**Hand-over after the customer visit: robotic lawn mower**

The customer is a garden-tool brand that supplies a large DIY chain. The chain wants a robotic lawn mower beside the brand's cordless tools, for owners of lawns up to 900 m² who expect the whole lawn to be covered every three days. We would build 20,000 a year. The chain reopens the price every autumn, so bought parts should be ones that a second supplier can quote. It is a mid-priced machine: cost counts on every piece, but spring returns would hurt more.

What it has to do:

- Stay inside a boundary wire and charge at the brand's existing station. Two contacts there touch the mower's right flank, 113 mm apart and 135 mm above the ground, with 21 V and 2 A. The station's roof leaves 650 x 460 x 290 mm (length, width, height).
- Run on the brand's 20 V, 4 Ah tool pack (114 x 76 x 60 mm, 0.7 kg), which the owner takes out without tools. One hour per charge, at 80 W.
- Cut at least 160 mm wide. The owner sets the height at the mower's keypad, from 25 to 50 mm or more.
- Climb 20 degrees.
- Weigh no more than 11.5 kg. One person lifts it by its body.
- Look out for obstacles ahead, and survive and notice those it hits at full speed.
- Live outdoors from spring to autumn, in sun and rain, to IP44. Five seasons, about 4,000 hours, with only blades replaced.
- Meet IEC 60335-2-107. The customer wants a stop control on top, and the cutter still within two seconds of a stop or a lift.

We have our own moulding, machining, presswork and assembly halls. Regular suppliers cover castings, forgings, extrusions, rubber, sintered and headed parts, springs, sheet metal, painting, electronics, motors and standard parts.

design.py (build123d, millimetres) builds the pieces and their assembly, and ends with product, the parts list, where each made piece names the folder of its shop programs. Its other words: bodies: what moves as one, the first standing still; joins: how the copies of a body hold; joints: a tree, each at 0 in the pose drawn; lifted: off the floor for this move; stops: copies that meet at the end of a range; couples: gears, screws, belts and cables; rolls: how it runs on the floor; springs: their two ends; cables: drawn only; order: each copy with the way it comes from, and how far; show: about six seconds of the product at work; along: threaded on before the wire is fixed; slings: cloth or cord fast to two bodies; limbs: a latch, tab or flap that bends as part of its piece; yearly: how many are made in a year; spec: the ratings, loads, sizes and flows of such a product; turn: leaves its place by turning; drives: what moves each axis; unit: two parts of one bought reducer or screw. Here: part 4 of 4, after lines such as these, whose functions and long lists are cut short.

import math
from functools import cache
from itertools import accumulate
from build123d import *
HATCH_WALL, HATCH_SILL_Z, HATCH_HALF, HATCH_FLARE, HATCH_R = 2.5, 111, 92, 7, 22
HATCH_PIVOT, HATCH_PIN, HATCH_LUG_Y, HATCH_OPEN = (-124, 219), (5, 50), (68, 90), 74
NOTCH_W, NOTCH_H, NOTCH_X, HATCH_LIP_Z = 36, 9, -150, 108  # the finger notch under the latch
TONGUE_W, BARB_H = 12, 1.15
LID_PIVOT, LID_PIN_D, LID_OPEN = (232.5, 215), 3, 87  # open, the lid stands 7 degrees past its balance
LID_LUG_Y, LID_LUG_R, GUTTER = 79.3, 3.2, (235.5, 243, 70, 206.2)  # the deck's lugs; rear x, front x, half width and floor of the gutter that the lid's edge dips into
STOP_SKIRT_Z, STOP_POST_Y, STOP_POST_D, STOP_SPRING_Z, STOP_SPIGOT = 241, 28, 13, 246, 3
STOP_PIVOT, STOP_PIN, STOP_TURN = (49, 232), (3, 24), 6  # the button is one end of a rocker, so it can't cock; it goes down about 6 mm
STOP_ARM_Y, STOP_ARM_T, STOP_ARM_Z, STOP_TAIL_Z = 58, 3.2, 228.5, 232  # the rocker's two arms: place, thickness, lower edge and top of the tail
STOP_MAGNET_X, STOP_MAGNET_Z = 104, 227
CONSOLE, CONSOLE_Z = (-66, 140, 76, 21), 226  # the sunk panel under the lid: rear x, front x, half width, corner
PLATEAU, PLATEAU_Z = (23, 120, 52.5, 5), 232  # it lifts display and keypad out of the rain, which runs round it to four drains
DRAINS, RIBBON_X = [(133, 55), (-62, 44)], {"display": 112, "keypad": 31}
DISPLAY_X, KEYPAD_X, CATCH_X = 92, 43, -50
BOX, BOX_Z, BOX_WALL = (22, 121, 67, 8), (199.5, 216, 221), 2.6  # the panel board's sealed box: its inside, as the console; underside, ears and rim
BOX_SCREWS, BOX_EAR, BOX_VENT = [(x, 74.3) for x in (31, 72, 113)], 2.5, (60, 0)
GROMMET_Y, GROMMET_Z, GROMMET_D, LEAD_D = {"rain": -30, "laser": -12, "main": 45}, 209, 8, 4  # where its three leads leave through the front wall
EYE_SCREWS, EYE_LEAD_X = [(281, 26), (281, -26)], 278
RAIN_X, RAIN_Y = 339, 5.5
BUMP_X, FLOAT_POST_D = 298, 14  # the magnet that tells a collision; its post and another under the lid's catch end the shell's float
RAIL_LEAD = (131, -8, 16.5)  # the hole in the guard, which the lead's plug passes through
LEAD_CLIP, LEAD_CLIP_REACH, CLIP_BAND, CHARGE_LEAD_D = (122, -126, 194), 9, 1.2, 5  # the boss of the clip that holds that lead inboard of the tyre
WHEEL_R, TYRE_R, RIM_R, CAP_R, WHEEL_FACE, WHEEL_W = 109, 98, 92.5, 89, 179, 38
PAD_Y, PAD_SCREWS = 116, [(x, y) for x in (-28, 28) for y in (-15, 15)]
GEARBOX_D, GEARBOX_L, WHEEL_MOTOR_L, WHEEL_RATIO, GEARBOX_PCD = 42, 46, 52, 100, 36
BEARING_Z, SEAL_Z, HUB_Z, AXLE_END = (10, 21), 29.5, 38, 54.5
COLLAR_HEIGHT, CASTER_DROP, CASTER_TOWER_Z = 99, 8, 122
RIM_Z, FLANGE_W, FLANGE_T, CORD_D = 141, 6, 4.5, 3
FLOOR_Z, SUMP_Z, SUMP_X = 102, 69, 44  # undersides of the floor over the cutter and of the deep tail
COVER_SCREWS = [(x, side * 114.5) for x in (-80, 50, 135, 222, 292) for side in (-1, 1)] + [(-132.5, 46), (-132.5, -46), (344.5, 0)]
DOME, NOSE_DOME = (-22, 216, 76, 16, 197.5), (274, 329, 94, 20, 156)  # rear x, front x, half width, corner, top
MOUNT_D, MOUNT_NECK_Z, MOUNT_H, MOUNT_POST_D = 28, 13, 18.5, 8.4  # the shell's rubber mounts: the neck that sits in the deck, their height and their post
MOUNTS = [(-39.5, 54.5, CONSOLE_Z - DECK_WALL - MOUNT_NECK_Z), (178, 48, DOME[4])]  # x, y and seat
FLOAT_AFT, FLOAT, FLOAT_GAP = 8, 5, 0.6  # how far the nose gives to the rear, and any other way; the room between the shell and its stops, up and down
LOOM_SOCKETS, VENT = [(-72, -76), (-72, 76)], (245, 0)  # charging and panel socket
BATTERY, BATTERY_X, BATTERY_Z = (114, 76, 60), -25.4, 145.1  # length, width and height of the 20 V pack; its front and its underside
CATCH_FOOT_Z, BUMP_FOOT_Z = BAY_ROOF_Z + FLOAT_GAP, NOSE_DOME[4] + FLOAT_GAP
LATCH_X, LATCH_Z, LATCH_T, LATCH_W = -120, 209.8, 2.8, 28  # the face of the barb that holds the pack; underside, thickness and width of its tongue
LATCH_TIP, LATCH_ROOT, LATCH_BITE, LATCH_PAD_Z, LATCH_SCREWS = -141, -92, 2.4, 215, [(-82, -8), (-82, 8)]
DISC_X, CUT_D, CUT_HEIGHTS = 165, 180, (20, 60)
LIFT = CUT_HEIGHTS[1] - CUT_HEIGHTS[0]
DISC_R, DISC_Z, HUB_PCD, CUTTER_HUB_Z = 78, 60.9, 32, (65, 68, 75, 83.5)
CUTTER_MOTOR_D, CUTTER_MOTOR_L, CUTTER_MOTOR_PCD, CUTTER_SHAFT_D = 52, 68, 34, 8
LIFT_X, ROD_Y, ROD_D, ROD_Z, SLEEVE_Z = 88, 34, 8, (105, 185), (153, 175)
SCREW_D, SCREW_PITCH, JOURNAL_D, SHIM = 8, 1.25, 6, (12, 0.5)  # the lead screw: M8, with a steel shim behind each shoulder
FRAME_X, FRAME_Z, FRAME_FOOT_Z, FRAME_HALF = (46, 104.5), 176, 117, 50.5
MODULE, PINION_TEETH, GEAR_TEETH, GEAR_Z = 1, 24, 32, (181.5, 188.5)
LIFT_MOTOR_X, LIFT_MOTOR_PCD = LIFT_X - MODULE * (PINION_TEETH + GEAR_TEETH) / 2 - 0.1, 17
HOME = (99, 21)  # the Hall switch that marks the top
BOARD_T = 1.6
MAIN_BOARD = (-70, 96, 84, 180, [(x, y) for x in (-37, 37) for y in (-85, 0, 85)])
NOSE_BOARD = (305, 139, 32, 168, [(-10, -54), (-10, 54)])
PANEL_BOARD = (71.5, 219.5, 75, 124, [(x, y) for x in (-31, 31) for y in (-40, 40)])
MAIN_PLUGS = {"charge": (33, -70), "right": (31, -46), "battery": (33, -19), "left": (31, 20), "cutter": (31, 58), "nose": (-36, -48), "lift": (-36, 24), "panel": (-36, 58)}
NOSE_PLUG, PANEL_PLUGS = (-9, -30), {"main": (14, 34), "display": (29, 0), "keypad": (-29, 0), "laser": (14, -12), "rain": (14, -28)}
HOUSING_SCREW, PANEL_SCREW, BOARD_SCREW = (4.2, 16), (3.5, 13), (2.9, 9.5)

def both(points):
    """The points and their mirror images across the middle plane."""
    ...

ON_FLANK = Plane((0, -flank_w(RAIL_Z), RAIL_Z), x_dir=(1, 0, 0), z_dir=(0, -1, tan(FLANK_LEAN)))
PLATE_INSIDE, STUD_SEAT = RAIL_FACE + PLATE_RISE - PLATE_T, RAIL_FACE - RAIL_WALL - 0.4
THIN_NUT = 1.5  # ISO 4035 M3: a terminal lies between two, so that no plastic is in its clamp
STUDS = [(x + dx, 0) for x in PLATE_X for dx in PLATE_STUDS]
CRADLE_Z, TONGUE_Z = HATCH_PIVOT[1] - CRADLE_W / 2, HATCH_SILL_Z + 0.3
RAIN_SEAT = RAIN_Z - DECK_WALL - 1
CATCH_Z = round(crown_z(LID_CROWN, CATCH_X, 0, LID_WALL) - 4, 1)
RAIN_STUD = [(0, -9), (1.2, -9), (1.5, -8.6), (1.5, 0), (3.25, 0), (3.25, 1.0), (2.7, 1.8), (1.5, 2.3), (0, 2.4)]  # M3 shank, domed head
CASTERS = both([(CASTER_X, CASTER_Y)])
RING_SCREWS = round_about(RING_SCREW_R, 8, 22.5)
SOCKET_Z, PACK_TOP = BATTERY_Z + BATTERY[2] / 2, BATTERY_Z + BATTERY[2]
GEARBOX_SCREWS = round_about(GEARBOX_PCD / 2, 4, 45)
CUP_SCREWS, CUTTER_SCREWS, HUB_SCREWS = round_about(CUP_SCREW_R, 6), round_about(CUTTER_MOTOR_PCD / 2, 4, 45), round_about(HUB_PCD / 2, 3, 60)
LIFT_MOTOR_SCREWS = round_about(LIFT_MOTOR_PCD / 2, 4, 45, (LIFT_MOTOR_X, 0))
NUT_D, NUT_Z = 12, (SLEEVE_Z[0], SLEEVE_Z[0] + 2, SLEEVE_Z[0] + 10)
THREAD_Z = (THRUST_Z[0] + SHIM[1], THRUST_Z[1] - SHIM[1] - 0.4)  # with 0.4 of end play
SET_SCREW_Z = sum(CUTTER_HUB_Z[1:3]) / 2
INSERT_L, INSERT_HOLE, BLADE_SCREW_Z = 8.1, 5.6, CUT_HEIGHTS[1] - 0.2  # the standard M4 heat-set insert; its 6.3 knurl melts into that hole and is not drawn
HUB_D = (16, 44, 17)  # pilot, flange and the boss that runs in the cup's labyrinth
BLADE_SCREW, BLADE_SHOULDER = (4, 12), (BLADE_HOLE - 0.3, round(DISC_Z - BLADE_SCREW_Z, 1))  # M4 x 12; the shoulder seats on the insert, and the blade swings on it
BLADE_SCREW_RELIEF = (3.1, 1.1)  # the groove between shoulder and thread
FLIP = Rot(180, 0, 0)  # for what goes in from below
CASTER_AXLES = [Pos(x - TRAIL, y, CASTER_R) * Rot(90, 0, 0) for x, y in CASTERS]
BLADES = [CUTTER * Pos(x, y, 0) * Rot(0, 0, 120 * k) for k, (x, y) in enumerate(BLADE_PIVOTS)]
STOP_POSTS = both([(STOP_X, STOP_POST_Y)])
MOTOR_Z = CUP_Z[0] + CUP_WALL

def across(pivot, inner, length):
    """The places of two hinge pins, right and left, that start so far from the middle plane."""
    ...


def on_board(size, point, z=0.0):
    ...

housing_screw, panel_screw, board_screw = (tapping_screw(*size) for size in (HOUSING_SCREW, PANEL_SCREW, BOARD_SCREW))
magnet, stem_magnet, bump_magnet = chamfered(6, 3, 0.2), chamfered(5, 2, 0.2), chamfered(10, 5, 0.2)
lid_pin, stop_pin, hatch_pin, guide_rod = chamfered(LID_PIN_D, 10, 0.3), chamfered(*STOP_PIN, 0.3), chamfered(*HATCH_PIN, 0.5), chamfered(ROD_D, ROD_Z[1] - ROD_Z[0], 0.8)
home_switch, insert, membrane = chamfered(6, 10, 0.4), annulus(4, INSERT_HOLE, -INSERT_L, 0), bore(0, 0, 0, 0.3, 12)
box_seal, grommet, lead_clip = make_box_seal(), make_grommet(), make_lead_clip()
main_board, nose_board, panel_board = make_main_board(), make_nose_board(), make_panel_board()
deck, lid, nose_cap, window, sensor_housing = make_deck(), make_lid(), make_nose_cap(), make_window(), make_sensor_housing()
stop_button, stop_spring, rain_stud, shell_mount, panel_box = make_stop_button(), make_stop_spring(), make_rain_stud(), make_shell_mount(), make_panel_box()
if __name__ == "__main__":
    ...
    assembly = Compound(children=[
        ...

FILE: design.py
        Pos(on_board(PANEL_BOARD, (0, 0))) * panel_board,  # Panel board-1
        *[Pos(on_board(PANEL_BOARD, at)) * FLIP * board_screw for at in PANEL_BOARD[4]],  # Panel screw
        Location() * panel_box,  # Panel box-1
        Location() * box_seal,  # Box seal-1
        *[Pos(x, y, BOX_Z[1] - BOX_EAR) * FLIP * board_screw for x, y in both(BOX_SCREWS)],  # Box screw
        *[Pos(BOX[1] - 0.2, y, GROMMET_Z) * Rot(0, 90, 0) * grommet for y in GROMMET_Y.values()],  # Grommet
        Pos(*BOX_VENT, BOX_Z[0] + BOX_WALL) * membrane,  # Box vent-1
        Location() * stop_button,  # Stop button-1
        *[Pos(x, y, STOP_MAGNET_Z) * magnet for x, y in both([(STOP_MAGNET_X, STOP_ARM_Y)])],  # Stop magnet
        *[Pos(x, y, CONSOLE_Z) * stop_spring for x, y in STOP_POSTS],  # Stop spring
        *[place * stop_pin for place in across(STOP_PIVOT, STOP_ARM_Y - 2.5, STOP_PIN[1])],  # Stop pin
        Location() * lid,  # Lid-1
        Location() * window,  # Window-1
        *[place * lid_pin for place in across(LID_PIVOT, LID_LUG_Y - 2.8, 10)],  # Lid pin
        *[Pos(CATCH_X, 0, z) * magnet for z in (CATCH_Z - 3.3, CATCH_Z)],  # Catch magnet
    ])


# ---------------------------------------------------------------- the product

UP, DOWN, FORE, AFT, LEFT, RIGHT = [0, 0, 1], [0, 0, -1], [1, 0, 0], [-1, 0, 0], [0, 1, 0], [0, -1, 0]
SIDES = (("right", 1, RIGHT, LEFT), ("left", 2, LEFT, RIGHT))  # name, copy, outward, inward
OFF_FLANK, INTO_FLANK = list(ON_FLANK.z_dir), list(-ON_FLANK.z_dir)
MOTOR_END = PAD_Y - GEARBOX_L - WHEEL_MOTOR_L
FLOAT_TURN = round(math.degrees(FLOAT / (BUMP_X - CATCH_X)), 2)
A2 = ("stainless steel 304", "stainless steel")  # fasteners that get wet
LIME, GREY, DARK_GREY, BLACK = "#a4e52e plastic", "#55575b plastic", "#404246 plastic", "black plastic"


def copies(name, last, first=1):
    return [f"{name}-{k}" for k in range(first, last + 1)]


def share(name, each, k):
    """The copies that belong to the kth of several like groups."""
    return copies(name, each * k, each * (k - 1) + 1)


def terminals(k):
    return share("Terminal", 2, k) + share("Terminal sleeve", 2, k)


def made(name, material, finish, **more):
    return {name: {"folder": name.lower().replace(" ", "_"), "material": material, "finish": finish, **more}}


def bought(names, what, material=None, finish=None, grams=None, **more):
    known = {key: value for key, value in (("material", material), ("finish", finish), ("grams", grams)) if value}
    return {name: {"bought": what, **known, **more} for name in names.split(", ")}


def thread(male, d, pitch, start, end):
    return {"male": male, "d": d, "pitch": pitch, "from": list(start), "to": list(end)}


def put(what, way, travel):
    return {"put": what.split(", ") if isinstance(what, str) else what, "from": way, "travel": travel}


def group(name, first, *steps):
    return {"group": name, "steps": [{"put": [first]}, *steps]}


def hinge(name, on, at, axis, **more):
    return {"name": name, "type": "hinge", "on": on, "moves": name, "at": list(at), "axis": axis, **more}


def slide(name, on, moves, at, axis, travel, **more):
    return {"name": name, "type": "slide", "on": on, "moves": moves, "at": list(at), "axis": axis, "range": travel, **more}


def cable(d, colour, *runs):
    """A cable through points; each run is a body and the points that it holds."""
    points = [(name, Vector(p)) for name, *held in runs for p in held]
    ways = [((points[min(k + 1, len(points) - 1)][1] - p).normalized() if k < len(points) - 1 else Vector()) + ((p - points[k - 1][1]).normalized() if k else Vector()) for k, (_, p) in enumerate(points)]
    return {"d": d, "finish": f"{colour} rubber", "through": [[name, [round(v, 1) for v in p], [round(v, 2) for v in way.normalized()]] for (name, p), way in zip(points, ways)]}


def main_plug(name, aside=0.0):
    """The last two points of a cable that comes down into a plug of the main board."""
    x, y, z = on_board(MAIN_BOARD, MAIN_PLUGS[name], BOARD_T)
    return (x, y + aside, z + 12), (x, y + aside, z + 1)


def panel_plug(name, z=-1.0):
    return on_board(PANEL_BOARD, PANEL_PLUGS[name], z)


def box_lead(name):
    """From a plug under the panel board out through its grommet."""
    (x, y, _), out = panel_plug(name), GROMMET_Y[name]
    return panel_plug(name), (x, y, GROMMET_Z + 3), (x + 9, y + (out - y) * 0.3, GROMMET_Z - 3), (BOX[1] - 8, out, GROMMET_Z), (BOX[1] + 8, out, GROMMET_Z)


def trough_lead(k):
    """The slack of a lead from the body, which lies in its trough on the cover, and its way down into one of the two plugs. The body can be lifted by 180 mm with both plugs in."""
    x, y = LOOM_SOCKETS[k]
    lay = [(108, 96, 158), (84, 98, 149), (50, 86, 149), (16, 98, 149), (-18, 94, 153), (-40, 88, 176), (-48, 82, 200), (x + 9, abs(y), RIM_Z + 67), (x, abs(y), RIM_Z + 55), (x, abs(y), RIM_Z + 45)]
    return "chassis", *((u, math.copysign(v, y), w) for u, v, w in lay)


def socket_lead(k, plug, rise=0.0):
    """From under one of the two sockets to a plug of the main board, by a service loop that lets the cover stand 200 mm up or lie beside the tub."""
    (x, y), (over, end) = LOOM_SOCKETS[k], main_plug(plug, rise)
    way, side = math.copysign(1, over[0] - x), math.copysign(1, y)
    loop = [(-4, 75, 121), (-16, 64, 122), (-18, 40, 125), (-18, 0, 126 + 5 * k), (-15, -22, 126 + 5 * k), (0, -32, 126 + 5 * k), (15, -22, 126 + 5 * k), (17, 0, 126 + 5 * k), (17, 34, 125), (24, 52, 124)]
    return "chassis", (x, y + rise, RIM_Z - 13), *((x + way * u, side * v, w + rise) for u, v, w in loop), (over[0] - 2 * way, over[1] - 2 * side, over[2] + 8), over, end


SHEATH_START = (RAIL_LEAD[0] - 4, RAIL_LEAD[1], -19)  # in the guard's hole, where the two plates' wires enter the sheath of their lead
RAIN_SHEATH_START = (308, -16, RAIN_SEAT - 1.65)


def plate_wire(k, colour):
    """From a plate's terminal forward behind the rail."""
    x, z, y = STUDS[2 * k + 1][0] + 15, STUD_SEAT - THIN_NUT - 1.65, RAIL_LEAD[1] + 2.4 * k - 1.2
    way = [(x, 0, z), (x + 4, 0, z), *([(x + 22, -7, 3.2), (60, y, 3.2)] if k == 0 else []), (101, y, 3.2), (112, y, -0.4), (121, y, -9.5), (SHEATH_START[0], y, SHEATH_START[2])]
    return cable(2.2, colour, ("shell", *(ON_FLANK.from_local_coords(p) for p in way)))


def charging_lead():
    """Through the guard ahead of the tyre, up to its clip, and back over the cover to its plug."""
    x, y, z = Vector(LEAD_CLIP) + Vector(LEAD_CLIP_REACH, 0, -CLIP_BAND - CHARGE_LEAD_D / 2)
    in_guard = [ON_FLANK.from_local_coords(p) for p in (SHEATH_START, (x, RAIL_LEAD[1], -32))]
    return cable(CHARGE_LEAD_D, "black", ("shell", *in_guard, (x, -143, 134), (x, -141, 172), (x, y - 6, z), (x, y + 6, z), (127, -105, 180)), trough_lead(0))


def rain_wire(y, colour):
    x, (end_x, end_y, z) = RAIN_X - 15, RAIN_SHEATH_START
    return cable(1.6, colour, ("shell", (x, y, z), (x - 3, y, z), (end_x + 6, end_y + 5 + y * 0.5, z), (end_x, end_y + y * 0.15, z)))


def caster_steps(side, k, out, _):
    return [group(f"{side} roller", f"Caster half-{2 * k - 1}", put(f"Caster half-{2 * k}", LEFT, 20)),
            group(f"{side} caster", f"Caster stem-{k}", put(f"Caster fork-{k}", DOWN, 20), put(f"Stem magnet-{k}", UP, 8), put(f"@{side} roller", DOWN, 70), put(f"Caster axle-{k}", LEFT, 80), put(f"Axle clip-{k}", DOWN, 14)),
            put(f"@{side} caster", DOWN, 110), put(f"Stem clip-{k}", LEFT if k == 1 else RIGHT, 14), put(f"Tower cap-{k}", UP, 30)]


def drive_steps(side, k, out, inward):
    """The inner bearing is pressed on to the bare shaft, then by its outer ring into the flange. The outer bearing is pressed by both rings at once, with the shaft's head on the anvil.
    The motor's lead leaves its rear end, and goes through the tub's side ahead of it."""
    near, far = (f"Bearing outer ring-{n}, Bearing inner ring-{n}" for n in (2 * k - 1, 2 * k))
    return [group(f"{side} spindle", f"Wheel shaft-{k}", put(near, out, 50)),
            group(f"{side} drive", f"Motor flange-{k}", put(f"@{side} spindle", inward, 60), put(far, out, 40), put(f"Circlip-{k}", out, 35), put(f"Shaft seal-{k}", out, 35),
                  put(share("Gearbox screw", 4, k), out, 20), put(share("Screw O-ring", 4, k), inward, 10), put(f"Wheel motor-{k}, Wheel motor rotor-{k}, Gearbox output-{k}", inward, 20), put(f"Flange O-ring-{k}", inward, 110)),
            put(f"@{side} drive", out, 110), put(share("Flange screw", 4, k), out, 25)]


def wheel_steps(side, k, out, _):
    return [group(f"{side} tyred wheel", f"Wheel insert-{k}", put(f"Wheel-{k}", out, 35), put(f"Tyre-{k}", out, 45)),
            put(f"@{side} tyred wheel", out, 45), put(f"Wheel washer-{k}", out, 20), put(f"Wheel screw-{k}", out, 25), put(f"Wheel cover-{k}", out, 20)]


WHEEL_DRIVE = f"planetary gearbox 42 mm, {WHEEL_RATIO}:1, 4 N m, 33 rpm, on a brushless motor 20 V 20 W with Hall sensors, lead from the rear end"
CUTTER_DRIVE = "brushless motor 20 V 50 W with Hall sensors, 3200 rpm, 52 mm, 8 mm shaft in sealed ball bearings"
LIFT_DRIVE = "22 mm planetary gear motor 12 V 5 W, 90 rpm, 0.25 N m, with encoder"
PACK = "lithium-ion battery pack 20 V 4 Ah, 5S2P 18650, with protection board and thermistor"
SOCKET, PLUG = "circular connector M12 %s, panel, rear mount", "circular cable plug M12 %s, straight, overmoulded"
BEARING = "deep groove ball bearing 6901-2RS, 12 x 24 x 6"
TERMINAL = "crimp ring terminal M3, red, 0.5-1.5 mm2"
CORD = "sealing cord 3 mm, closed-cell EPDM sponge, endless"

product = {
    "name": "Robotic lawn mower",
    "yearly": 20000,
    "pieces": {
        **made("Shell", "ASA", LIME), **made("Hatch", "ASA", LIME), **made("Bumper", "ASA", DARK_GREY), **made("Nose strip", "ASA", BLACK),
        **made("Deck", "ASA", BLACK), **made("Lid", "ASA", GREY), **made("Nose cap", "ASA", GREY), **made("Window", "PC", "clear"),
        **made("Stop button", "ASA", "#e8262a plastic"), **made("Stop spring", "stainless steel 304", "stainless steel"), **made("Sensor housing", "ASA", BLACK),
        **made("Rail", "ASA", "#252525 plastic"), **made("Charging plate", "stainless steel 304", "stainless steel"),
        **made("Rain stud", "stainless steel 304", "stainless steel", threads=[thread(True, 3, 0.5, (0, 0, -1), (0, 0, RAIN_STUD[0][1]))]),
        **made("Shell mount", "rubber EPDM", "black rubber"), **made("Tub", "PP-GF30", BLACK), **made("Cover", "PP-GF30", BLACK), **made("Bay seal", "foam", "black foam"),
        **made("Battery latch", "acetal (POM)", "white plastic"), **made("Panel box", "ASA", BLACK),
        # the boards are lacquered against damp after their test
        **made("Main board", "FR4", "green plastic"), **made("Nose board", "FR4", "green plastic"), **made("Panel board", "FR4", "green plastic"),
        **made("Motor flange", "aluminium A380", "aluminium"), **made("Wheel insert", "sintered stainless steel", "stainless steel"),
        **made("Wheel", "PP-GF30", "#2c2d30 plastic"), **made("Tyre", "TPE", "#2c2d30 rubber"), **made("Wheel cover", "PP", "#c4c6c8 plastic"),
        **made("Wheel shaft", "stainless steel 303", "stainless steel", threads=[thread(False, 5, 0.8, (0, 0, AXLE_END), (0, 0, AXLE_END - 13))]),
        **made("Caster fork", "PA6-GF30", BLACK), **made("Caster half", "PP", BLACK),
        **made("Caster stem", "stainless steel 304", "stainless steel"), **made("Caster axle", "stainless steel 304", "stainless steel"),
        **made("Motor cup", "PA6-GF30", BLACK), **made("Height frame", "PA6-GF30", BLACK),
        **made("Lead screw", "stainless steel 303", "stainless steel", threads=[thread(True, SCREW_D, SCREW_PITCH, (0, 0, THREAD_Z[0]), (0, 0, THREAD_Z[1]))]),
        **made("Lead nut", "brass C360", "brass", threads=[thread(False, SCREW_D, SCREW_PITCH, (0, 0, NUT_Z[0]), (0, 0, NUT_Z[2]))]),
        **made("Gear", "acetal (POM)", "white plastic"), **made("Pinion", "sintered steel", "steel"),
        **made("Bellows", "rubber EPDM", "black rubber"), **made("Bellows ring", "PA6-GF30", BLACK), **made("Shield", "PP-GF30", BLACK),
        **made("Cutter hub", "aluminium 6061-T6", "aluminium", threads=[thread(False, 4, 0.7, (x, y, CUTTER_HUB_Z[1]), (x, y, CUTTER_HUB_Z[2])) for x, y in HUB_SCREWS]
               + [thread(False, 4, 0.7, (HUB_D[1] / 2, 0, SET_SCREW_Z), (CUTTER_SHAFT_D / 2, 0, SET_SCREW_Z))]),
        **made("Disc", "PA6-GF30", BLACK), **made("Blade", "stainless steel 420", "stainless steel"),
        # blade, disc, motor, wheel and set screws have a locking patch on their threads, which is not drawn
        **made("Blade screw", "stainless steel 304", "stainless steel", threads=[thread(True, BLADE_SCREW[0], 0.7, (0, 0, -BLADE_SHOULDER[1] - BLADE_SCREW_RELIEF[1]), (0, 0, -BLADE_SCREW[1]))]),

        **bought("Wheel motor", WHEEL_DRIVE, "steel", "zinc steel", 560, threads=[thread(False, 3, 0.5, (x, y, 0), (x, y, -7)) for x, y in GEARBOX_SCREWS]),
        **bought("Wheel motor rotor", WHEEL_DRIVE, "steel", "steel", 100), **bought("Gearbox output", WHEEL_DRIVE, "steel", "steel", 45),
        **bought("Cutter motor", CUTTER_DRIVE, "steel", "aluminium", 440, threads=[thread(False, 4, 0.7, (x, y, 0), (x, y, 8)) for x, y in CUTTER_SCREWS]),
        **bought("Cutter rotor", CUTTER_DRIVE, "steel", "steel", 180),
        **bought("Lift motor", LIFT_DRIVE, "steel", "zinc steel", 88, threads=[thread(False, 2.5, 0.45, (x - LIFT_MOTOR_X, y, 0), (x - LIFT_MOTOR_X, y, -4)) for x, y in LIFT_MOTOR_SCREWS]),
        **bought("Lift motor shaft", LIFT_DRIVE, "steel", "steel", 2),
        **bought("Battery", PACK, "ABS", BLACK, 700),
        **bought("Battery socket", "snap-in socket for a 20 V pack, four blades, 20 A", "PA6", BLACK, 12),
        **bought("Display", "TFT display module 2.8 inch, 3.3 V, self-adhesive", "glass", "black glass", 22),
        **bought("Keypad", "membrane keypad, eight keys, self-adhesive", "PET", DARK_GREY, 5),
        **bought("Laser unit", "time-of-flight laser obstacle sensor 5 V 0.4 W", "ABS", BLACK, 12),
        **bought("Home switch", "Hall proximity switch 6 x 10, 5 V", "PA6", BLACK, 1),
        **bought("Rim seal", CORD, "foam", "black foam", 5), **bought("Box seal", CORD, "foam", "black foam", 1.7),
        **bought("Grommet", f"sleeve grommet for a {LEAD_D} mm lead, {GROMMET_D} mm hole, EPDM", "rubber EPDM", "black rubber", 0.6),
        **bought("Box vent", "self-adhesive acoustic vent membrane 12 mm on a polyester carrier, IP67", "PET", "white plastic", 0.05),
        **bought("Lead clip", f"P-clip for a {CHARGE_LEAD_D} mm cable, nylon", "PA6", BLACK, 0.5),
        **{name: piece for what, coding in (("Charging", "B, 5 pins, 60 V, 4 A"), ("Panel", "A, 8 pins, 30 V, 2 A")) for name, piece in {
            **bought(f"{what} socket", SOCKET % coding, "brass, nickel plated", "nickel", 20, threads=[thread(True, 16, 1.5, (0, 0, 0), (0, 0, 10)), thread(False, 12, 1, (0, 0, 1), (0, 0, 10))]),
            **bought(f"{what} plug", PLUG % coding, "PA6", BLACK, 14, threads=[thread(True, 12, 1, (0, 0, 10), (0, 0, 1.6))])}.items()},
        **bought("Socket nut", "panel nut M16 x 1.5, 19 across flats", "brass, nickel plated", "nickel", 2.8, threads=[thread(False, 16, 1.5, (0, 0, 0), (0, 0, 3))]),
        **bought("Tower cap", "round push-on end cap 16 x 20, EPDM", "rubber EPDM", "black rubber", 1.5),
        **bought("Vent", "push-in vent plug with a breathing membrane, 12 mm hole, EPDM", "rubber EPDM", "black rubber", 1.5),
        **bought("Shaft seal", "rotary shaft seal 12 x 25 x 7, type A, nbr", "rubber", "black rubber", 4.8),
        **bought("Flange O-ring, Cutter O-ring", "ORING 44x2"), **bought("Screw O-ring", "ORING 3x1"), **bought("Socket O-ring", "ORING 16x1"),
        **bought("Bearing outer ring", BEARING, "bearing steel 100Cr6", "steel", 7.5), **bought("Bearing inner ring", BEARING, "bearing steel 100Cr6", "steel", 3.5),
        **bought("Circlip", "shaft circlip DIN 471 12 x 1, groove 11.5 x 1.1", "spring steel", "blackened spring steel", 0.496, flexible=True),
        **bought("Caster bush, Guide bush", "flanged plain bush 8 x 10 x 7.5, flange 15, plastic", "filled pa6 with solid lubricant", "dark grey plastic", 0.45),
        **bought("Lead screw bush", "flanged plain bush 6 x 8 x 6, flange 12, plastic", "filled pa6 with solid lubricant", "dark grey plastic", 0.28),
        **bought("Shim", "shim ring 6 x 12 x 0.5, steel, DIN 988", "mild steel", "steel", 0.333),
        **bought("Stem clip", "DIN6799 6"), **bought("Axle clip", "DIN6799 5", *A2), **bought("Gear clip", "DIN6799 4"),
        **bought("Home magnet, Stop magnet, Catch magnet", "MAGNET 6x3"), **bought("Stem magnet", "MAGNET 5x2"), **bought("Bump magnet", "MAGNET 10x5"),
        **bought("Guide rod", "ISO2338 8x80"),
        **bought("Blade insert", f"heat-set insert M4 x {INSERT_L}, knurl 6.3, for a {INSERT_HOLE} hole", "brass", "brass", 1, threads=[thread(False, 4, 0.7, (0, 0, -INSERT_L), (0, 0, 0))]),
        **bought("Lid pin", "grooved pin ISO 8745 3 x 10, stainless A2", *A2, 0.55), **bought("Stop pin", "grooved pin ISO 8745 %d x %d, stainless A2" % STOP_PIN, *A2, 1.3),
        **bought("Hatch pin", "grooved pin ISO 8745 %d x %d, stainless A2" % HATCH_PIN, *A2, 7.7),
        **bought("Cover screw, Flange screw, Frame screw, Mount screw, Bumper screw", "TAPPING %gx%g" % HOUSING_SCREW, *A2),
        **bought("Ring screw, Shield screw, Cradle screw, Deck screw, Cap screw, Clip screw", "TAPPING %gx%g" % PANEL_SCREW, *A2),
        **bought("Board screw, Latch screw, Strip screw, Rail screw, Laser screw, Panel screw, Box screw", "TAPPING %gx%g" % BOARD_SCREW, *A2),
        **bought("Gearbox screw", "ISO4762 M3x10", *A2), **bought("Cutter motor screw, Disc screw", "ISO4762 M4x10", *A2), **bought("Wheel screw", "ISO7380 M5x12", *A2),

        **bought("Lift motor screw", "ISO7045 M2.5x6"), **bought("Set screw", "ISO4026 M4x16", *A2), **bought("Plate nut, Terminal nut", "ISO4035 M3", *A2), **bought("Rain nut", "ISO4032 M3", *A2),
        **bought("Cradle washer", "large or penny washer ISO7093 M3.5, 11 x 0.8, zinc steel", "mild steel", "zinc steel", 0.53),
        **bought("Mount washer", "large or penny washer M5, 40 x 1.5, zinc steel", "mild steel", "zinc steel", 14.5),
        **bought("Wheel washer", "large or penny washer M5, 25 x 1.5, stainless A2", *A2, 5.5),
        **bought("Weld stud", "weld stud M3 x 10, ISO 13918 PT, stainless A2", *A2, 0.52, threads=[thread(True, 3, 0.5, (0, 0, 2), (0, 0, 10))]),
        **bought("Terminal", TERMINAL, "copper, tinned", "tin", 0.42), **bought("Terminal sleeve", TERMINAL, "pvc", "red plastic", 0.08),
    },
    "bodies": {
        "chassis": ["Tub-1"],
        **{f"{side} wheel": [f"{name}-{k}" for name in ("Wheel", "Wheel insert", "Tyre", "Wheel cover", "Wheel shaft", "Circlip", "Wheel washer", "Wheel screw", "Gearbox output")] + share("Bearing inner ring", 2, k) for side, k, _, _ in SIDES},
        **{f"{side} rotor": [f"Wheel motor rotor-{k}"] for side, k, _, _ in SIDES},
        **{f"{side} caster": [f"{name}-{k}" for name in ("Caster fork", "Caster stem", "Stem clip", "Stem magnet", "Caster axle", "Axle clip")] for side, k, _, _ in SIDES},
        **{f"{side} caster wheel": share("Caster half", 2, k) for side, k, _, _ in SIDES},
        "pinion": ["Pinion-1", "Lift motor shaft-1"],
        "lead screw": ["Lead screw-1", "Gear-1", "Gear clip-1", *copies("Shim", 2)],
        "cup": ["Motor cup-1", "Lead nut-1", "Home magnet-1", "Cutter motor-1", "Shield-1", *copies("Guide bush", 4), *copies("Cutter motor screw", 4), *copies("Shield screw", len(CUP_SCREWS)), "Cutter O-ring-1"],
        "disc": ["Disc-1", "Cutter hub-1", "Cutter rotor-1", "Set screw-1", *copies("Disc screw", 3), *copies("Blade insert", 3), *copies("Blade screw", 3)],
        **{f"blade {k}": [f"Blade-{k}"] for k in (1, 2, 3)},
        "shell": ["Shell-1", "Bumper-1", "Nose strip-1", "Rail-1", "Deck-1", "Nose cap-1", "Sensor housing-1", "Laser unit-1", "Display-1", "Keypad-1", "Panel board-1", "Bump magnet-1", "Catch magnet-1",
                  "Panel box-1", "Box seal-1", "Box vent-1", *copies("Box screw", 6), *copies("Grommet", 3), "Lead clip-1", "Clip screw-1",
                  *copies("Bumper screw", 6), *copies("Strip screw", 3), *copies("Rail screw", 5), *copies("Deck screw", 8), *copies("Weld stud", 4), *copies("Plate nut", 4), *copies("Panel screw", 4), *terminals(1), *terminals(2),
                  *(copy for name in ("Charging plate", "Cradle washer", "Cradle screw", "Laser screw", "Cap screw", "Rain stud", "Rain nut", "Terminal nut", "Stop spring", "Stop pin", "Lid pin") for copy in copies(name, 2))],
        "lid": ["Lid-1", "Window-1", "Catch magnet-2"],
        "stop button": ["Stop button-1", *copies("Stop magnet", 2)],
        "hatch": ["Hatch-1", *copies("Hatch pin", 2)],
        "battery": ["Battery-1"],
    },
    # The caster halves are welded by ultrasound, on a ridge that melts away
    "joins": [
        *([f"Bearing outer ring-{n}", f"Motor flange-{(n + 1) // 2}", "press"] for n in range(1, 5)),
        *([f"Bearing inner ring-{n}", f"Wheel shaft-{(n + 1) // 2}", "press"] for n in range(1, 5)),
        *([f"{a}-{k}", f"{b}-{k}", how] for k in (1, 2) for a, b, how in (("Shaft seal", "Motor flange", "press"), ("Tyre", "Wheel", "overmould"), ("Wheel", "Wheel insert", "overmould"),
                                                                         ("Wheel cover", "Wheel", "snap"), ("Caster fork", "Caster stem", "overmould"), ("Stem magnet", "Caster stem", "glue"))),
        *([*share("Caster half", 2, k), "weld"] for k in (1, 2)),
        *([copy, "Tub-1", "press"] for copy in [*copies("Caster bush", 4), *copies("Tower cap", 2), "Guide rod-1", "Lead screw bush-1"]),
        *([copy, "Motor cup-1", "press"] for copy in [*copies("Guide bush", 4), "Lead nut-1"]),
        ["Lead screw bush-2", "Height frame-1", "press"], ["Home switch-1", "Height frame-1", "glue"], ["Pinion-1", "Lift motor shaft-1", "glue"], ["Home magnet-1", "Motor cup-1", "glue"],
        *([copy, "Disc-1", "press"] for copy in copies("Blade insert", 3)),
        ["Battery socket-1", "Cover-1", "snap"], ["Bay seal-1", "Battery socket-1", "press"],
        *([f"Weld stud-{n}", f"Charging plate-{(n + 1) // 2}", "weld"] for n in range(1, 5)),
        *([copy, "Deck-1", "glue"] for copy in ("Display-1", "Keypad-1", "Bump magnet-1", "Catch magnet-1")),
        *([copy, "Deck-1", "press"] for copy in copies("Lid pin", 2) + copies("Stop pin", 2)), *([copy, "Hatch-1", "press"] for copy in copies("Hatch pin", 2)),
        ["Window-1", "Lid-1", "glue"], ["Catch magnet-2", "Lid-1", "glue"], ["Box vent-1", "Panel box-1", "glue"], *([copy, "Stop button-1", "glue"] for copy in copies("Stop magnet", 2)),
    ],
    "joints": [
        *(hinge(f"{side} {what}", "chassis", (0, out[1] * PAD_Y, WHEEL_R), LEFT) for what in ("wheel", "rotor") for side, _, out, _ in SIDES),
        *({"name": f"{side} caster", "type": "turn-slide", "on": "chassis", "moves": f"{side} caster", "at": [*CASTERS[k - 1], FLOOR_Z], "axis": UP,
           "range": {"slide": [-CASTER_DROP, 0], "turn": [-180, 180]}, "lifted": True} for side, k, _, _ in SIDES),
        *(hinge(f"{side} caster wheel", f"{side} caster", CASTER_AXLES[k - 1].position, LEFT) for side, k, _, _ in SIDES),
        slide("height", "chassis", "cup", (LIFT_X, ROD_Y, SLEEVE_Z[0]), UP, [-LIFT, 0]),
        hinge("lead screw", "chassis", (LIFT_X, 0, FRAME_Z), UP), hinge("pinion", "chassis", (LIFT_MOTOR_X, 0, FRAME_Z), UP),
        hinge("disc", "cup", (DISC_X, 0, MOTOR_Z), UP),
        *(hinge(f"blade {k + 1}", "disc", (*tuple(place.position)[:2], CUT_HEIGHTS[1]), UP) for k, place in enumerate(BLADES)),
        # the shell floats on rubber between two fences: fore and aft, and with its nose aside about the rear post; its play up and down is left out
        {"name": "float", "type": "turn-slide", "on": "chassis", "moves": "shell", "at": [CATCH_X, 0, CATCH_FOOT_Z], "axis": FORE, "about": UP, "range": {"slide": [-FLOAT_AFT, FLOAT], "turn": [-FLOAT_TURN, FLOAT_TURN]}},
        hinge("lid", "shell", (LID_PIVOT[0], 0, LID_PIVOT[1]), LEFT, range=[0, LID_OPEN]),
        hinge("stop button", "shell", (STOP_PIVOT[0], 0, STOP_PIVOT[1]), RIGHT, range=[0, STOP_TURN]),
        hinge("hatch", "shell", (HATCH_PIVOT[0], 0, HATCH_PIVOT[1]), LEFT, range=[0, HATCH_OPEN], holds_by="hand", after={"latch": 7}),
        slide("battery", "chassis", "battery", (BATTERY_X, 0, SOCKET_Z), AFT, [0, 150], comes_out=True, after={"latch": 7, "hatch": HATCH_OPEN, "catch": 6}),
    ],
    "limbs": [
        {"name": "catch", "of": "Battery latch-1", "box": [[LATCH_TIP - 1, -LATCH_W, PACK_TOP - 3], [LATCH_ROOT, LATCH_W, LATCH_Z + LATCH_T + 1]], "at": [LATCH_ROOT, 0, LATCH_Z + LATCH_T / 2], "axis": LEFT, "range": [0, 6]},
        {"name": "latch", "of": "Hatch-1", "box": [[-157, -TONGUE_W / 2 - 1, HATCH_SILL_Z - 2], [NOTCH_X + 9, TONGUE_W / 2 + 1, HATCH_SILL_Z + 3]], "at": [-157, 0, TONGUE_Z + 0.6], "axis": RIGHT, "range": [0, 7]},
    ],
    "stops": [
        {"joint": "height", "at": 0, "between": ["Guide bush-2", "Height frame-1"]}, {"joint": "height", "at": -LIFT, "between": ["Guide bush-1", "Tub-1"]},
        *({"joint": "float.slide", "at": at, "between": ["Deck-1", "Cover-1"]} for at in (-FLOAT_AFT, FLOAT)),
        {"joint": "hatch", "at": HATCH_OPEN, "between": ["Hatch-1", "Cover-1"]},
        *({"joint": "lid", "at": at, "between": ["Lid-1", "Deck-1"]} for at in (0, LID_OPEN)),
        *({"joint": "stop button", "at": at, "between": ["Stop button-1", "Deck-1"]} for at in (0, STOP_TURN)),
    ],
    "couples": [
        *({"follows": f"{side} rotor", "drive": f"{side} wheel", "ratio": WHEEL_RATIO, "between": [f"Wheel motor rotor-{k}", f"Gearbox output-{k}"], "unit": True} for side, k, _, _ in SIDES),
        {"follows": "lead screw", "drive": "height", "ratio": -360 / SCREW_PITCH, "between": ["Lead screw-1", "Lead nut-1"]},
        {"follows": "pinion", "drive": "lead screw", "ratio": -GEAR_TEETH / PINION_TEETH, "between": ["Pinion-1", "Gear-1"]},
    ],
    "drives": [
        *({"joint": f"{side} wheel", "by": [f"Wheel motor-{k}", f"Wheel motor rotor-{k}"], "rated": 4, "peak": 8, "speed": 198} for side, k, _, _ in SIDES),
        {"joint": "disc", "by": ["Cutter motor-1", "Cutter rotor-1"], "rated": 0.15, "peak": 0.4, "speed": 19200},
        {"joint": "height", "by": ["Lift motor-1", "Lift motor shaft-1"], "rated": 150, "peak": 300, "speed": 1.4},
    ],
    "rolls": {"along": FORE, "wheels": [*([f"{side} wheel", f"Tyre-{k}"] for side, k, _, _ in SIDES), *([f"{side} caster wheel", *share("Caster half", 2, k)] for side, k, _, _ in SIDES)]},
    "springs": [{"copy": f"Stop spring-{k + 1}", "from": ["shell", [x, y, CONSOLE_Z]], "to": ["stop button", [x, y, STOP_SPRING_Z]]} for k, (x, y) in enumerate(STOP_POSTS)]
    + [{"copy": f"Shell mount-{k + 1}", "from": ["chassis", [x, y, z]], "to": ["shell", [x, y, z + MOUNT_NECK_Z]]} for k, (x, y, z) in enumerate(both(MOUNTS))],
    "slings": [["Bellows-1", "chassis", "cup"]],
    # Supply rails
    #   20 V: the pack (21 V full, 15 A peak), through the socket, the battery lead and a 15 A fuse on the main board
    #   the battery lead is 2 x 1.5 mm2 and two thermistor cores; these end in a plug of their own beside it
    #   charge, 21 V 2 A: the station, through the two plates, their lead, the charging plug, a 3 A fuse, a blocking diode, a shunt and a transistor.
    #     That is open until the controller closes it, which it does from 0 to 45 C of the pack and until the current has fallen off
    #   drive supply, 20 V: a relay on the main board, which closes only on capacitors that a resistor has filled; the controller reads that rail, and so finds a welded contact
    #   stop: two channels, each with its own magnet, Hall switch, core, latch and transistor in the relay's coil, and each read by the controller. No field, or no wire, is stop.
    #     Either one opens the relay and so cuts all four motors, and stays open until a start at the keypad. The resistor then feeds the bridges' logic alone, so the brakes hold
    #   5 V 1.5 A: a step-down converter on the main board, which is off until the power key or the station wakes it. The controller holds it on, and lets go at that key or at 15 V
    #   3.3 V: a regulator on each board
    # Loads, their drivers and their cables
    #   right and left wheel motor, 1.25 A, 2.5 A peak, with Hall sensors as encoders: three half bridges and a 20 milliohm shunt each, an 8-core lead each
    #   cutter motor, 3 A, 8 A peak, with Hall sensors: three half bridges and a 5 milliohm shunt, an 8-core lead with a slack loop; all three brake by shorted windings
    #   lift motor, 0.4 A, with its encoder, and the home switch: an H-bridge that limits at 0.53 A and the controller's inputs, two leads to one plug
    #   two boundary coils, two lift switches and two bump sensors: on the nose board, the nose loom
    #   display and keypad (a ribbon each), laser unit (a 4-core lead), rain studs (a 2-core lead), radio, sounder and stop switches: on the panel board, the 7-core panel loom and its plug
    "cables": [
        cable(5.5, "red", ("chassis", (DOME[0] + 14, 0, SOCKET_Z), (DOME[0] + 24, 0, SOCKET_Z), (25, -10, 179), (35, -36, 180), (24, -61, 177), (2, -63, 166), (-6, -48, 152), (-8, -30, 141), (-21, -20, 134), (-34, -19, 124),
                           *main_plug("battery"))),
        cable(4, "black", ("chassis", (-9, -MOTOR_END, 119), (-11, -11, 119.5), (-24, -7, 121), (-40, -11, 126), (-45, -28, 127), (-41, -42, 121), *main_plug("right"))),
        cable(4, "black", ("chassis", (-9, MOTOR_END, 119), (-11, 11, 120), (-22, 7, 126), (-33, 12, 127), (-38, 18, 120), *main_plug("left"))),
        cable(5, "black", ("cup", (DISC_X, 0, MOTOR_Z + CUTTER_MOTOR_L), (DISC_X, 0, 162), (DISC_X + 3, 12, 180), (DISC_X + 6, 36, 186), (DISC_X, 58, 178)),
              ("chassis", (142, 66, 160), (122, 70, 138), (96, 75, 133), (50, 74, 135), (0, 65, 135.5), (-28, 60, 129), *main_plug("cutter"))),
        cable(3.5, "black", ("chassis", (LIFT_MOTOR_X - 10, 0, FRAME_Z - 58), (40, 0, 118), (0, 0, 112), (-40, 1, 117), (-85, 16, 119), (-102, 22, 118), *main_plug("lift"))),
        cable(3, "grey", ("chassis", (*HOME, FRAME_Z + 10), (HOME[0] - 1, HOME[1], 189), (92, 21, 191.5), (70, 21, 191), (46, 20, 187), (35, 16, 166), (28, 10, 136), (10, 4, 118), (-40, 5, 119), (-85, 21, 120), (-102, 27, 119),
                          *main_plug("lift", 4))),
        cable(4, "grey", ("chassis", on_board(NOSE_BOARD, NOSE_PLUG, -1), on_board(NOSE_BOARD, NOSE_PLUG, -7), (284, -40, 121), (262, -82, 121), (236, -96, 120), (160, -96, 118), (70, -96, 120), (35, -94, 132), (0, -82, 135.5),
                          (-40, -64, 135), (-82, -54, 134), (-102, -49, 124), *main_plug("nose"))),
        cable(LEAD_D, "grey", ("shell", *box_lead("main"), (140, 55, 206), (139, 74, 203), (128, 91, 186)), trough_lead(1)),
        cable(3.5, "grey", socket_lead(1, "panel")), cable(2.2, "red", socket_lead(0, "charge", -1.2)), cable(2.2, "black", socket_lead(0, "charge", 1.2)),
        plate_wire(0, "black"), plate_wire(1, "red"), charging_lead(), rain_wire(-RAIN_Y, "blue"), rain_wire(RAIN_Y, "white"),
        cable(LEAD_D, "grey", ("shell", *box_lead("rain"), (150, -25, 205), (180, -23, 204), (214, -24, 204), (238, -27, 187), (266, -27, 168), (294, -23, RAIN_SHEATH_START[2] + 0.5), RAIN_SHEATH_START)),
        cable(LEAD_D, "grey", ("shell", *box_lead("laser"), (150, -12, 205), (214, -12, 204), (235, -11, 191), (255, -7, 173), (271, -2, 170), (EYE_LEAD_X - 0.5, 0, 178), (EYE_LEAD_X, 0, 186), (EYE_LEAD_X + 4, 0, 192.5),
                               (EYE_LEAD_X + 8, 0, 193))),
        # the ribbons run round the board's ends to its underside, where they are plugged in before the box goes on
        *(cable(0.3, "white", ("shell", (x, 0, PLATEAU_Z), (x, 0, PLATEAU_Z - 6), (x + way, 0, PANEL_BOARD[1]), (x - 3 * way, 0, PANEL_BOARD[1] - 3), panel_plug(name))) for (name, x), way in zip(RIBBON_X.items(), (1, -1))),
    ],
    "order": [
        {"put": ["Tub-1"]},
        put("Caster bush-1, Caster bush-3", DOWN, 15), put("Caster bush-2, Caster bush-4, Lead screw bush-1", UP, 45), put("Shim-1", UP, 45),
        *(step for side in SIDES for step in caster_steps(*side)),
        *(step for side in SIDES for step in drive_steps(*side)),
        put("Bellows-1", UP, 70), put("Bellows ring-1", UP, 40), put(copies("Ring screw", len(RING_SCREWS)), UP, 40), put("Guide rod-1", UP, 45),
        group("cutter unit", "Motor cup-1", put("Lead nut-1, Guide bush-1, Guide bush-3", DOWN, 25), put("Guide bush-2, Guide bush-4, Home magnet-1", UP, 15), put("Cutter O-ring-1", UP, 95), put("Cutter motor-1, Cutter rotor-1", UP, 115),
              put(copies("Cutter motor screw", 4), DOWN, 25), put("Lead screw-1", UP, 75)),
        put("@cutter unit", UP, 125), put("Guide rod-2", UP, 85), put("Shim-2", UP, 20),
        group("height drive", "Height frame-1", put("Lead screw bush-2", DOWN, 65), put("Lift motor-1, Lift motor shaft-1", DOWN, 75), put(copies("Lift motor screw", 4), UP, 15), put("Home switch-1", UP, 15), put("Pinion-1", UP, 15)),
        put("@height drive", UP, 85), put(copies("Frame screw", 4), UP, 75), put("Gear-1", UP, 15), put("Gear clip-1", AFT, 10),
        # the shield clamps the foot of the bellows, so it goes on before the chassis is closed and tested for leaks
        put("Cutter hub-1", DOWN, 30), put("Set screw-1", FORE, 22), put("Shield-1", DOWN, 60), put(copies("Shield screw", len(CUP_SCREWS)), DOWN, 30),
        put("Main board-1, Nose board-1", UP, 55), put(copies("Board screw", 8), UP, 55), put("Rim seal-1", UP, 60),
        group("closed cover", "Cover-1", put("Battery socket-1", AFT, 130), put("Bay seal-1", AFT, 115), put("Vent-1", UP, 15),
              put(copies("Socket O-ring", 2), DOWN, 8), put("Charging socket-1, Panel socket-1", DOWN, 20), put(copies("Socket nut", 2), UP, 12),
              put("Battery latch-1", UP, 20), put(copies("Latch screw", 2), UP, 20)),
        put("@closed cover", UP, 70), put(copies("Cover screw", len(COVER_SCREWS)), UP, 25),
        *(step for side in SIDES for step in wheel_steps(*side)),
        *(group(f"plate {k}", f"Charging plate-{k}", put(share("Weld stud", 2, k), INTO_FLANK, 10)) for k in (1, 2)),
        group("charging rail", "Rail-1", put("@plate 1", OFF_FLANK, 20), put("@plate 2", OFF_FLANK, 20), put(copies("Plate nut", 4), INTO_FLANK, 12), put(terminals(1), INTO_FLANK, 12),
              put(copies("Terminal nut", 2), INTO_FLANK, 12)),
        group("button", "Stop button-1", put(copies("Stop magnet", 2), UP, 12)),
        group("box", "Panel box-1", put("Box vent-1", UP, 25), put(copies("Grommet", 3), FORE, 12)),
        group("fitted deck", "Deck-1", put(copies("Shell mount", 4), DOWN, 25), put("Bump magnet-1", DOWN, 12), put("Catch magnet-1, Display-1, Keypad-1, Sensor housing-1, Rain stud-1, Rain stud-2", UP, 35),
              put("Laser unit-1", UP, 35), put(copies("Laser screw", 2), UP, 35), put("Nose cap-1", UP, 35), put(copies("Cap screw", 2), DOWN, 25), put(terminals(2), DOWN, 15), put(copies("Rain nut", 2), DOWN, 15),
              put(copies("Stop spring", 2), UP, 30), put("@button", UP, 35), put("Stop pin-1", RIGHT, 26), put("Stop pin-2", LEFT, 26), put("Panel board-1", DOWN, 20), put(copies("Panel screw", 4), DOWN, 20),
              put("Box seal-1", DOWN, 20), put("@box", DOWN, 30), put(copies("Box screw", 6), DOWN, 25)),
        # the rail's lead goes through the guard with its plug ahead
        group("body", "Shell-1", put("@charging rail", OFF_FLANK, 50), put(copies("Rail screw", 5), INTO_FLANK, 15), put("Lead clip-1", DOWN, 20), put("Clip screw-1", DOWN, 25),
              put("Hatch-1", AFT, 60), put("Hatch pin-1", LEFT, 56), put("Hatch pin-2", RIGHT, 56),
              put(copies("Cradle washer", 2), DOWN, 20), put(copies("Cradle screw", 2), DOWN, 25), put("@fitted deck", DOWN, 230), put(copies("Deck screw", 8), DOWN, 25)),
        put("Battery-1", AFT, 130),
        # the two plugs hang on the body's long leads, and are screwed in while it is held over the chassis
        put("Charging plug-1, Panel plug-1", UP, 20), put("@body", UP, 210),
        {"put": copies("Mount washer", 2), "path": [[-4, 0, 3], [0, 0, 35]]}, put(copies("Mount washer", 4, 3), UP, 30), put(copies("Mount screw", 4), UP, 35),
        group("nose", "Bumper-1", put("Nose strip-1", UP, 25), put(copies("Strip screw", 3), UP, 20)),
        put("@nose", DOWN, 200), put(copies("Bumper screw", 6), DOWN, 110),
        group("glazed lid", "Lid-1", put("Window-1", UP, 10), put("Catch magnet-2", DOWN, 10)),
        put("@glazed lid", UP, 70), put("Lid pin-1", RIGHT, 30), put("Lid pin-2", LEFT, 30),
        group("cutting disc", "Disc-1", put(copies("Blade insert", 3), DOWN, 15)),
        put("@cutting disc", DOWN, 40), put(copies("Disc screw", 3), DOWN, 20), put(copies("Blade", 3), DOWN, 10), put(copies("Blade screw", 3), DOWN, 20),
    ],
    "show": [
        {"move": {"lid": LID_OPEN}, "seconds": 0.7}, {"move": {"lid": 0}, "seconds": 0.6},
        {"move": {"height": -30, "disc": 720}, "seconds": 1.2},
        {"move": {"roll": 600, "disc": 3600}, "seconds": 2.4, "steady": True},
        {"move": {"float.slide": -6, "disc": 3800}, "seconds": 0.2},
        {"move": {"float.slide": 0, "roll": 350, "disc": 5040}, "seconds": 1.1},
        {"move": {"stop button": STOP_TURN, "height": 0}, "seconds": 0.7}, {"move": {"stop button": 0}, "seconds": 0.2},
    ],
    "spec": {"size": [580, 420, 250], "grams": 10200, "volts": 20, "watts": 80, "ip": 44, "run_hours": 1},
}
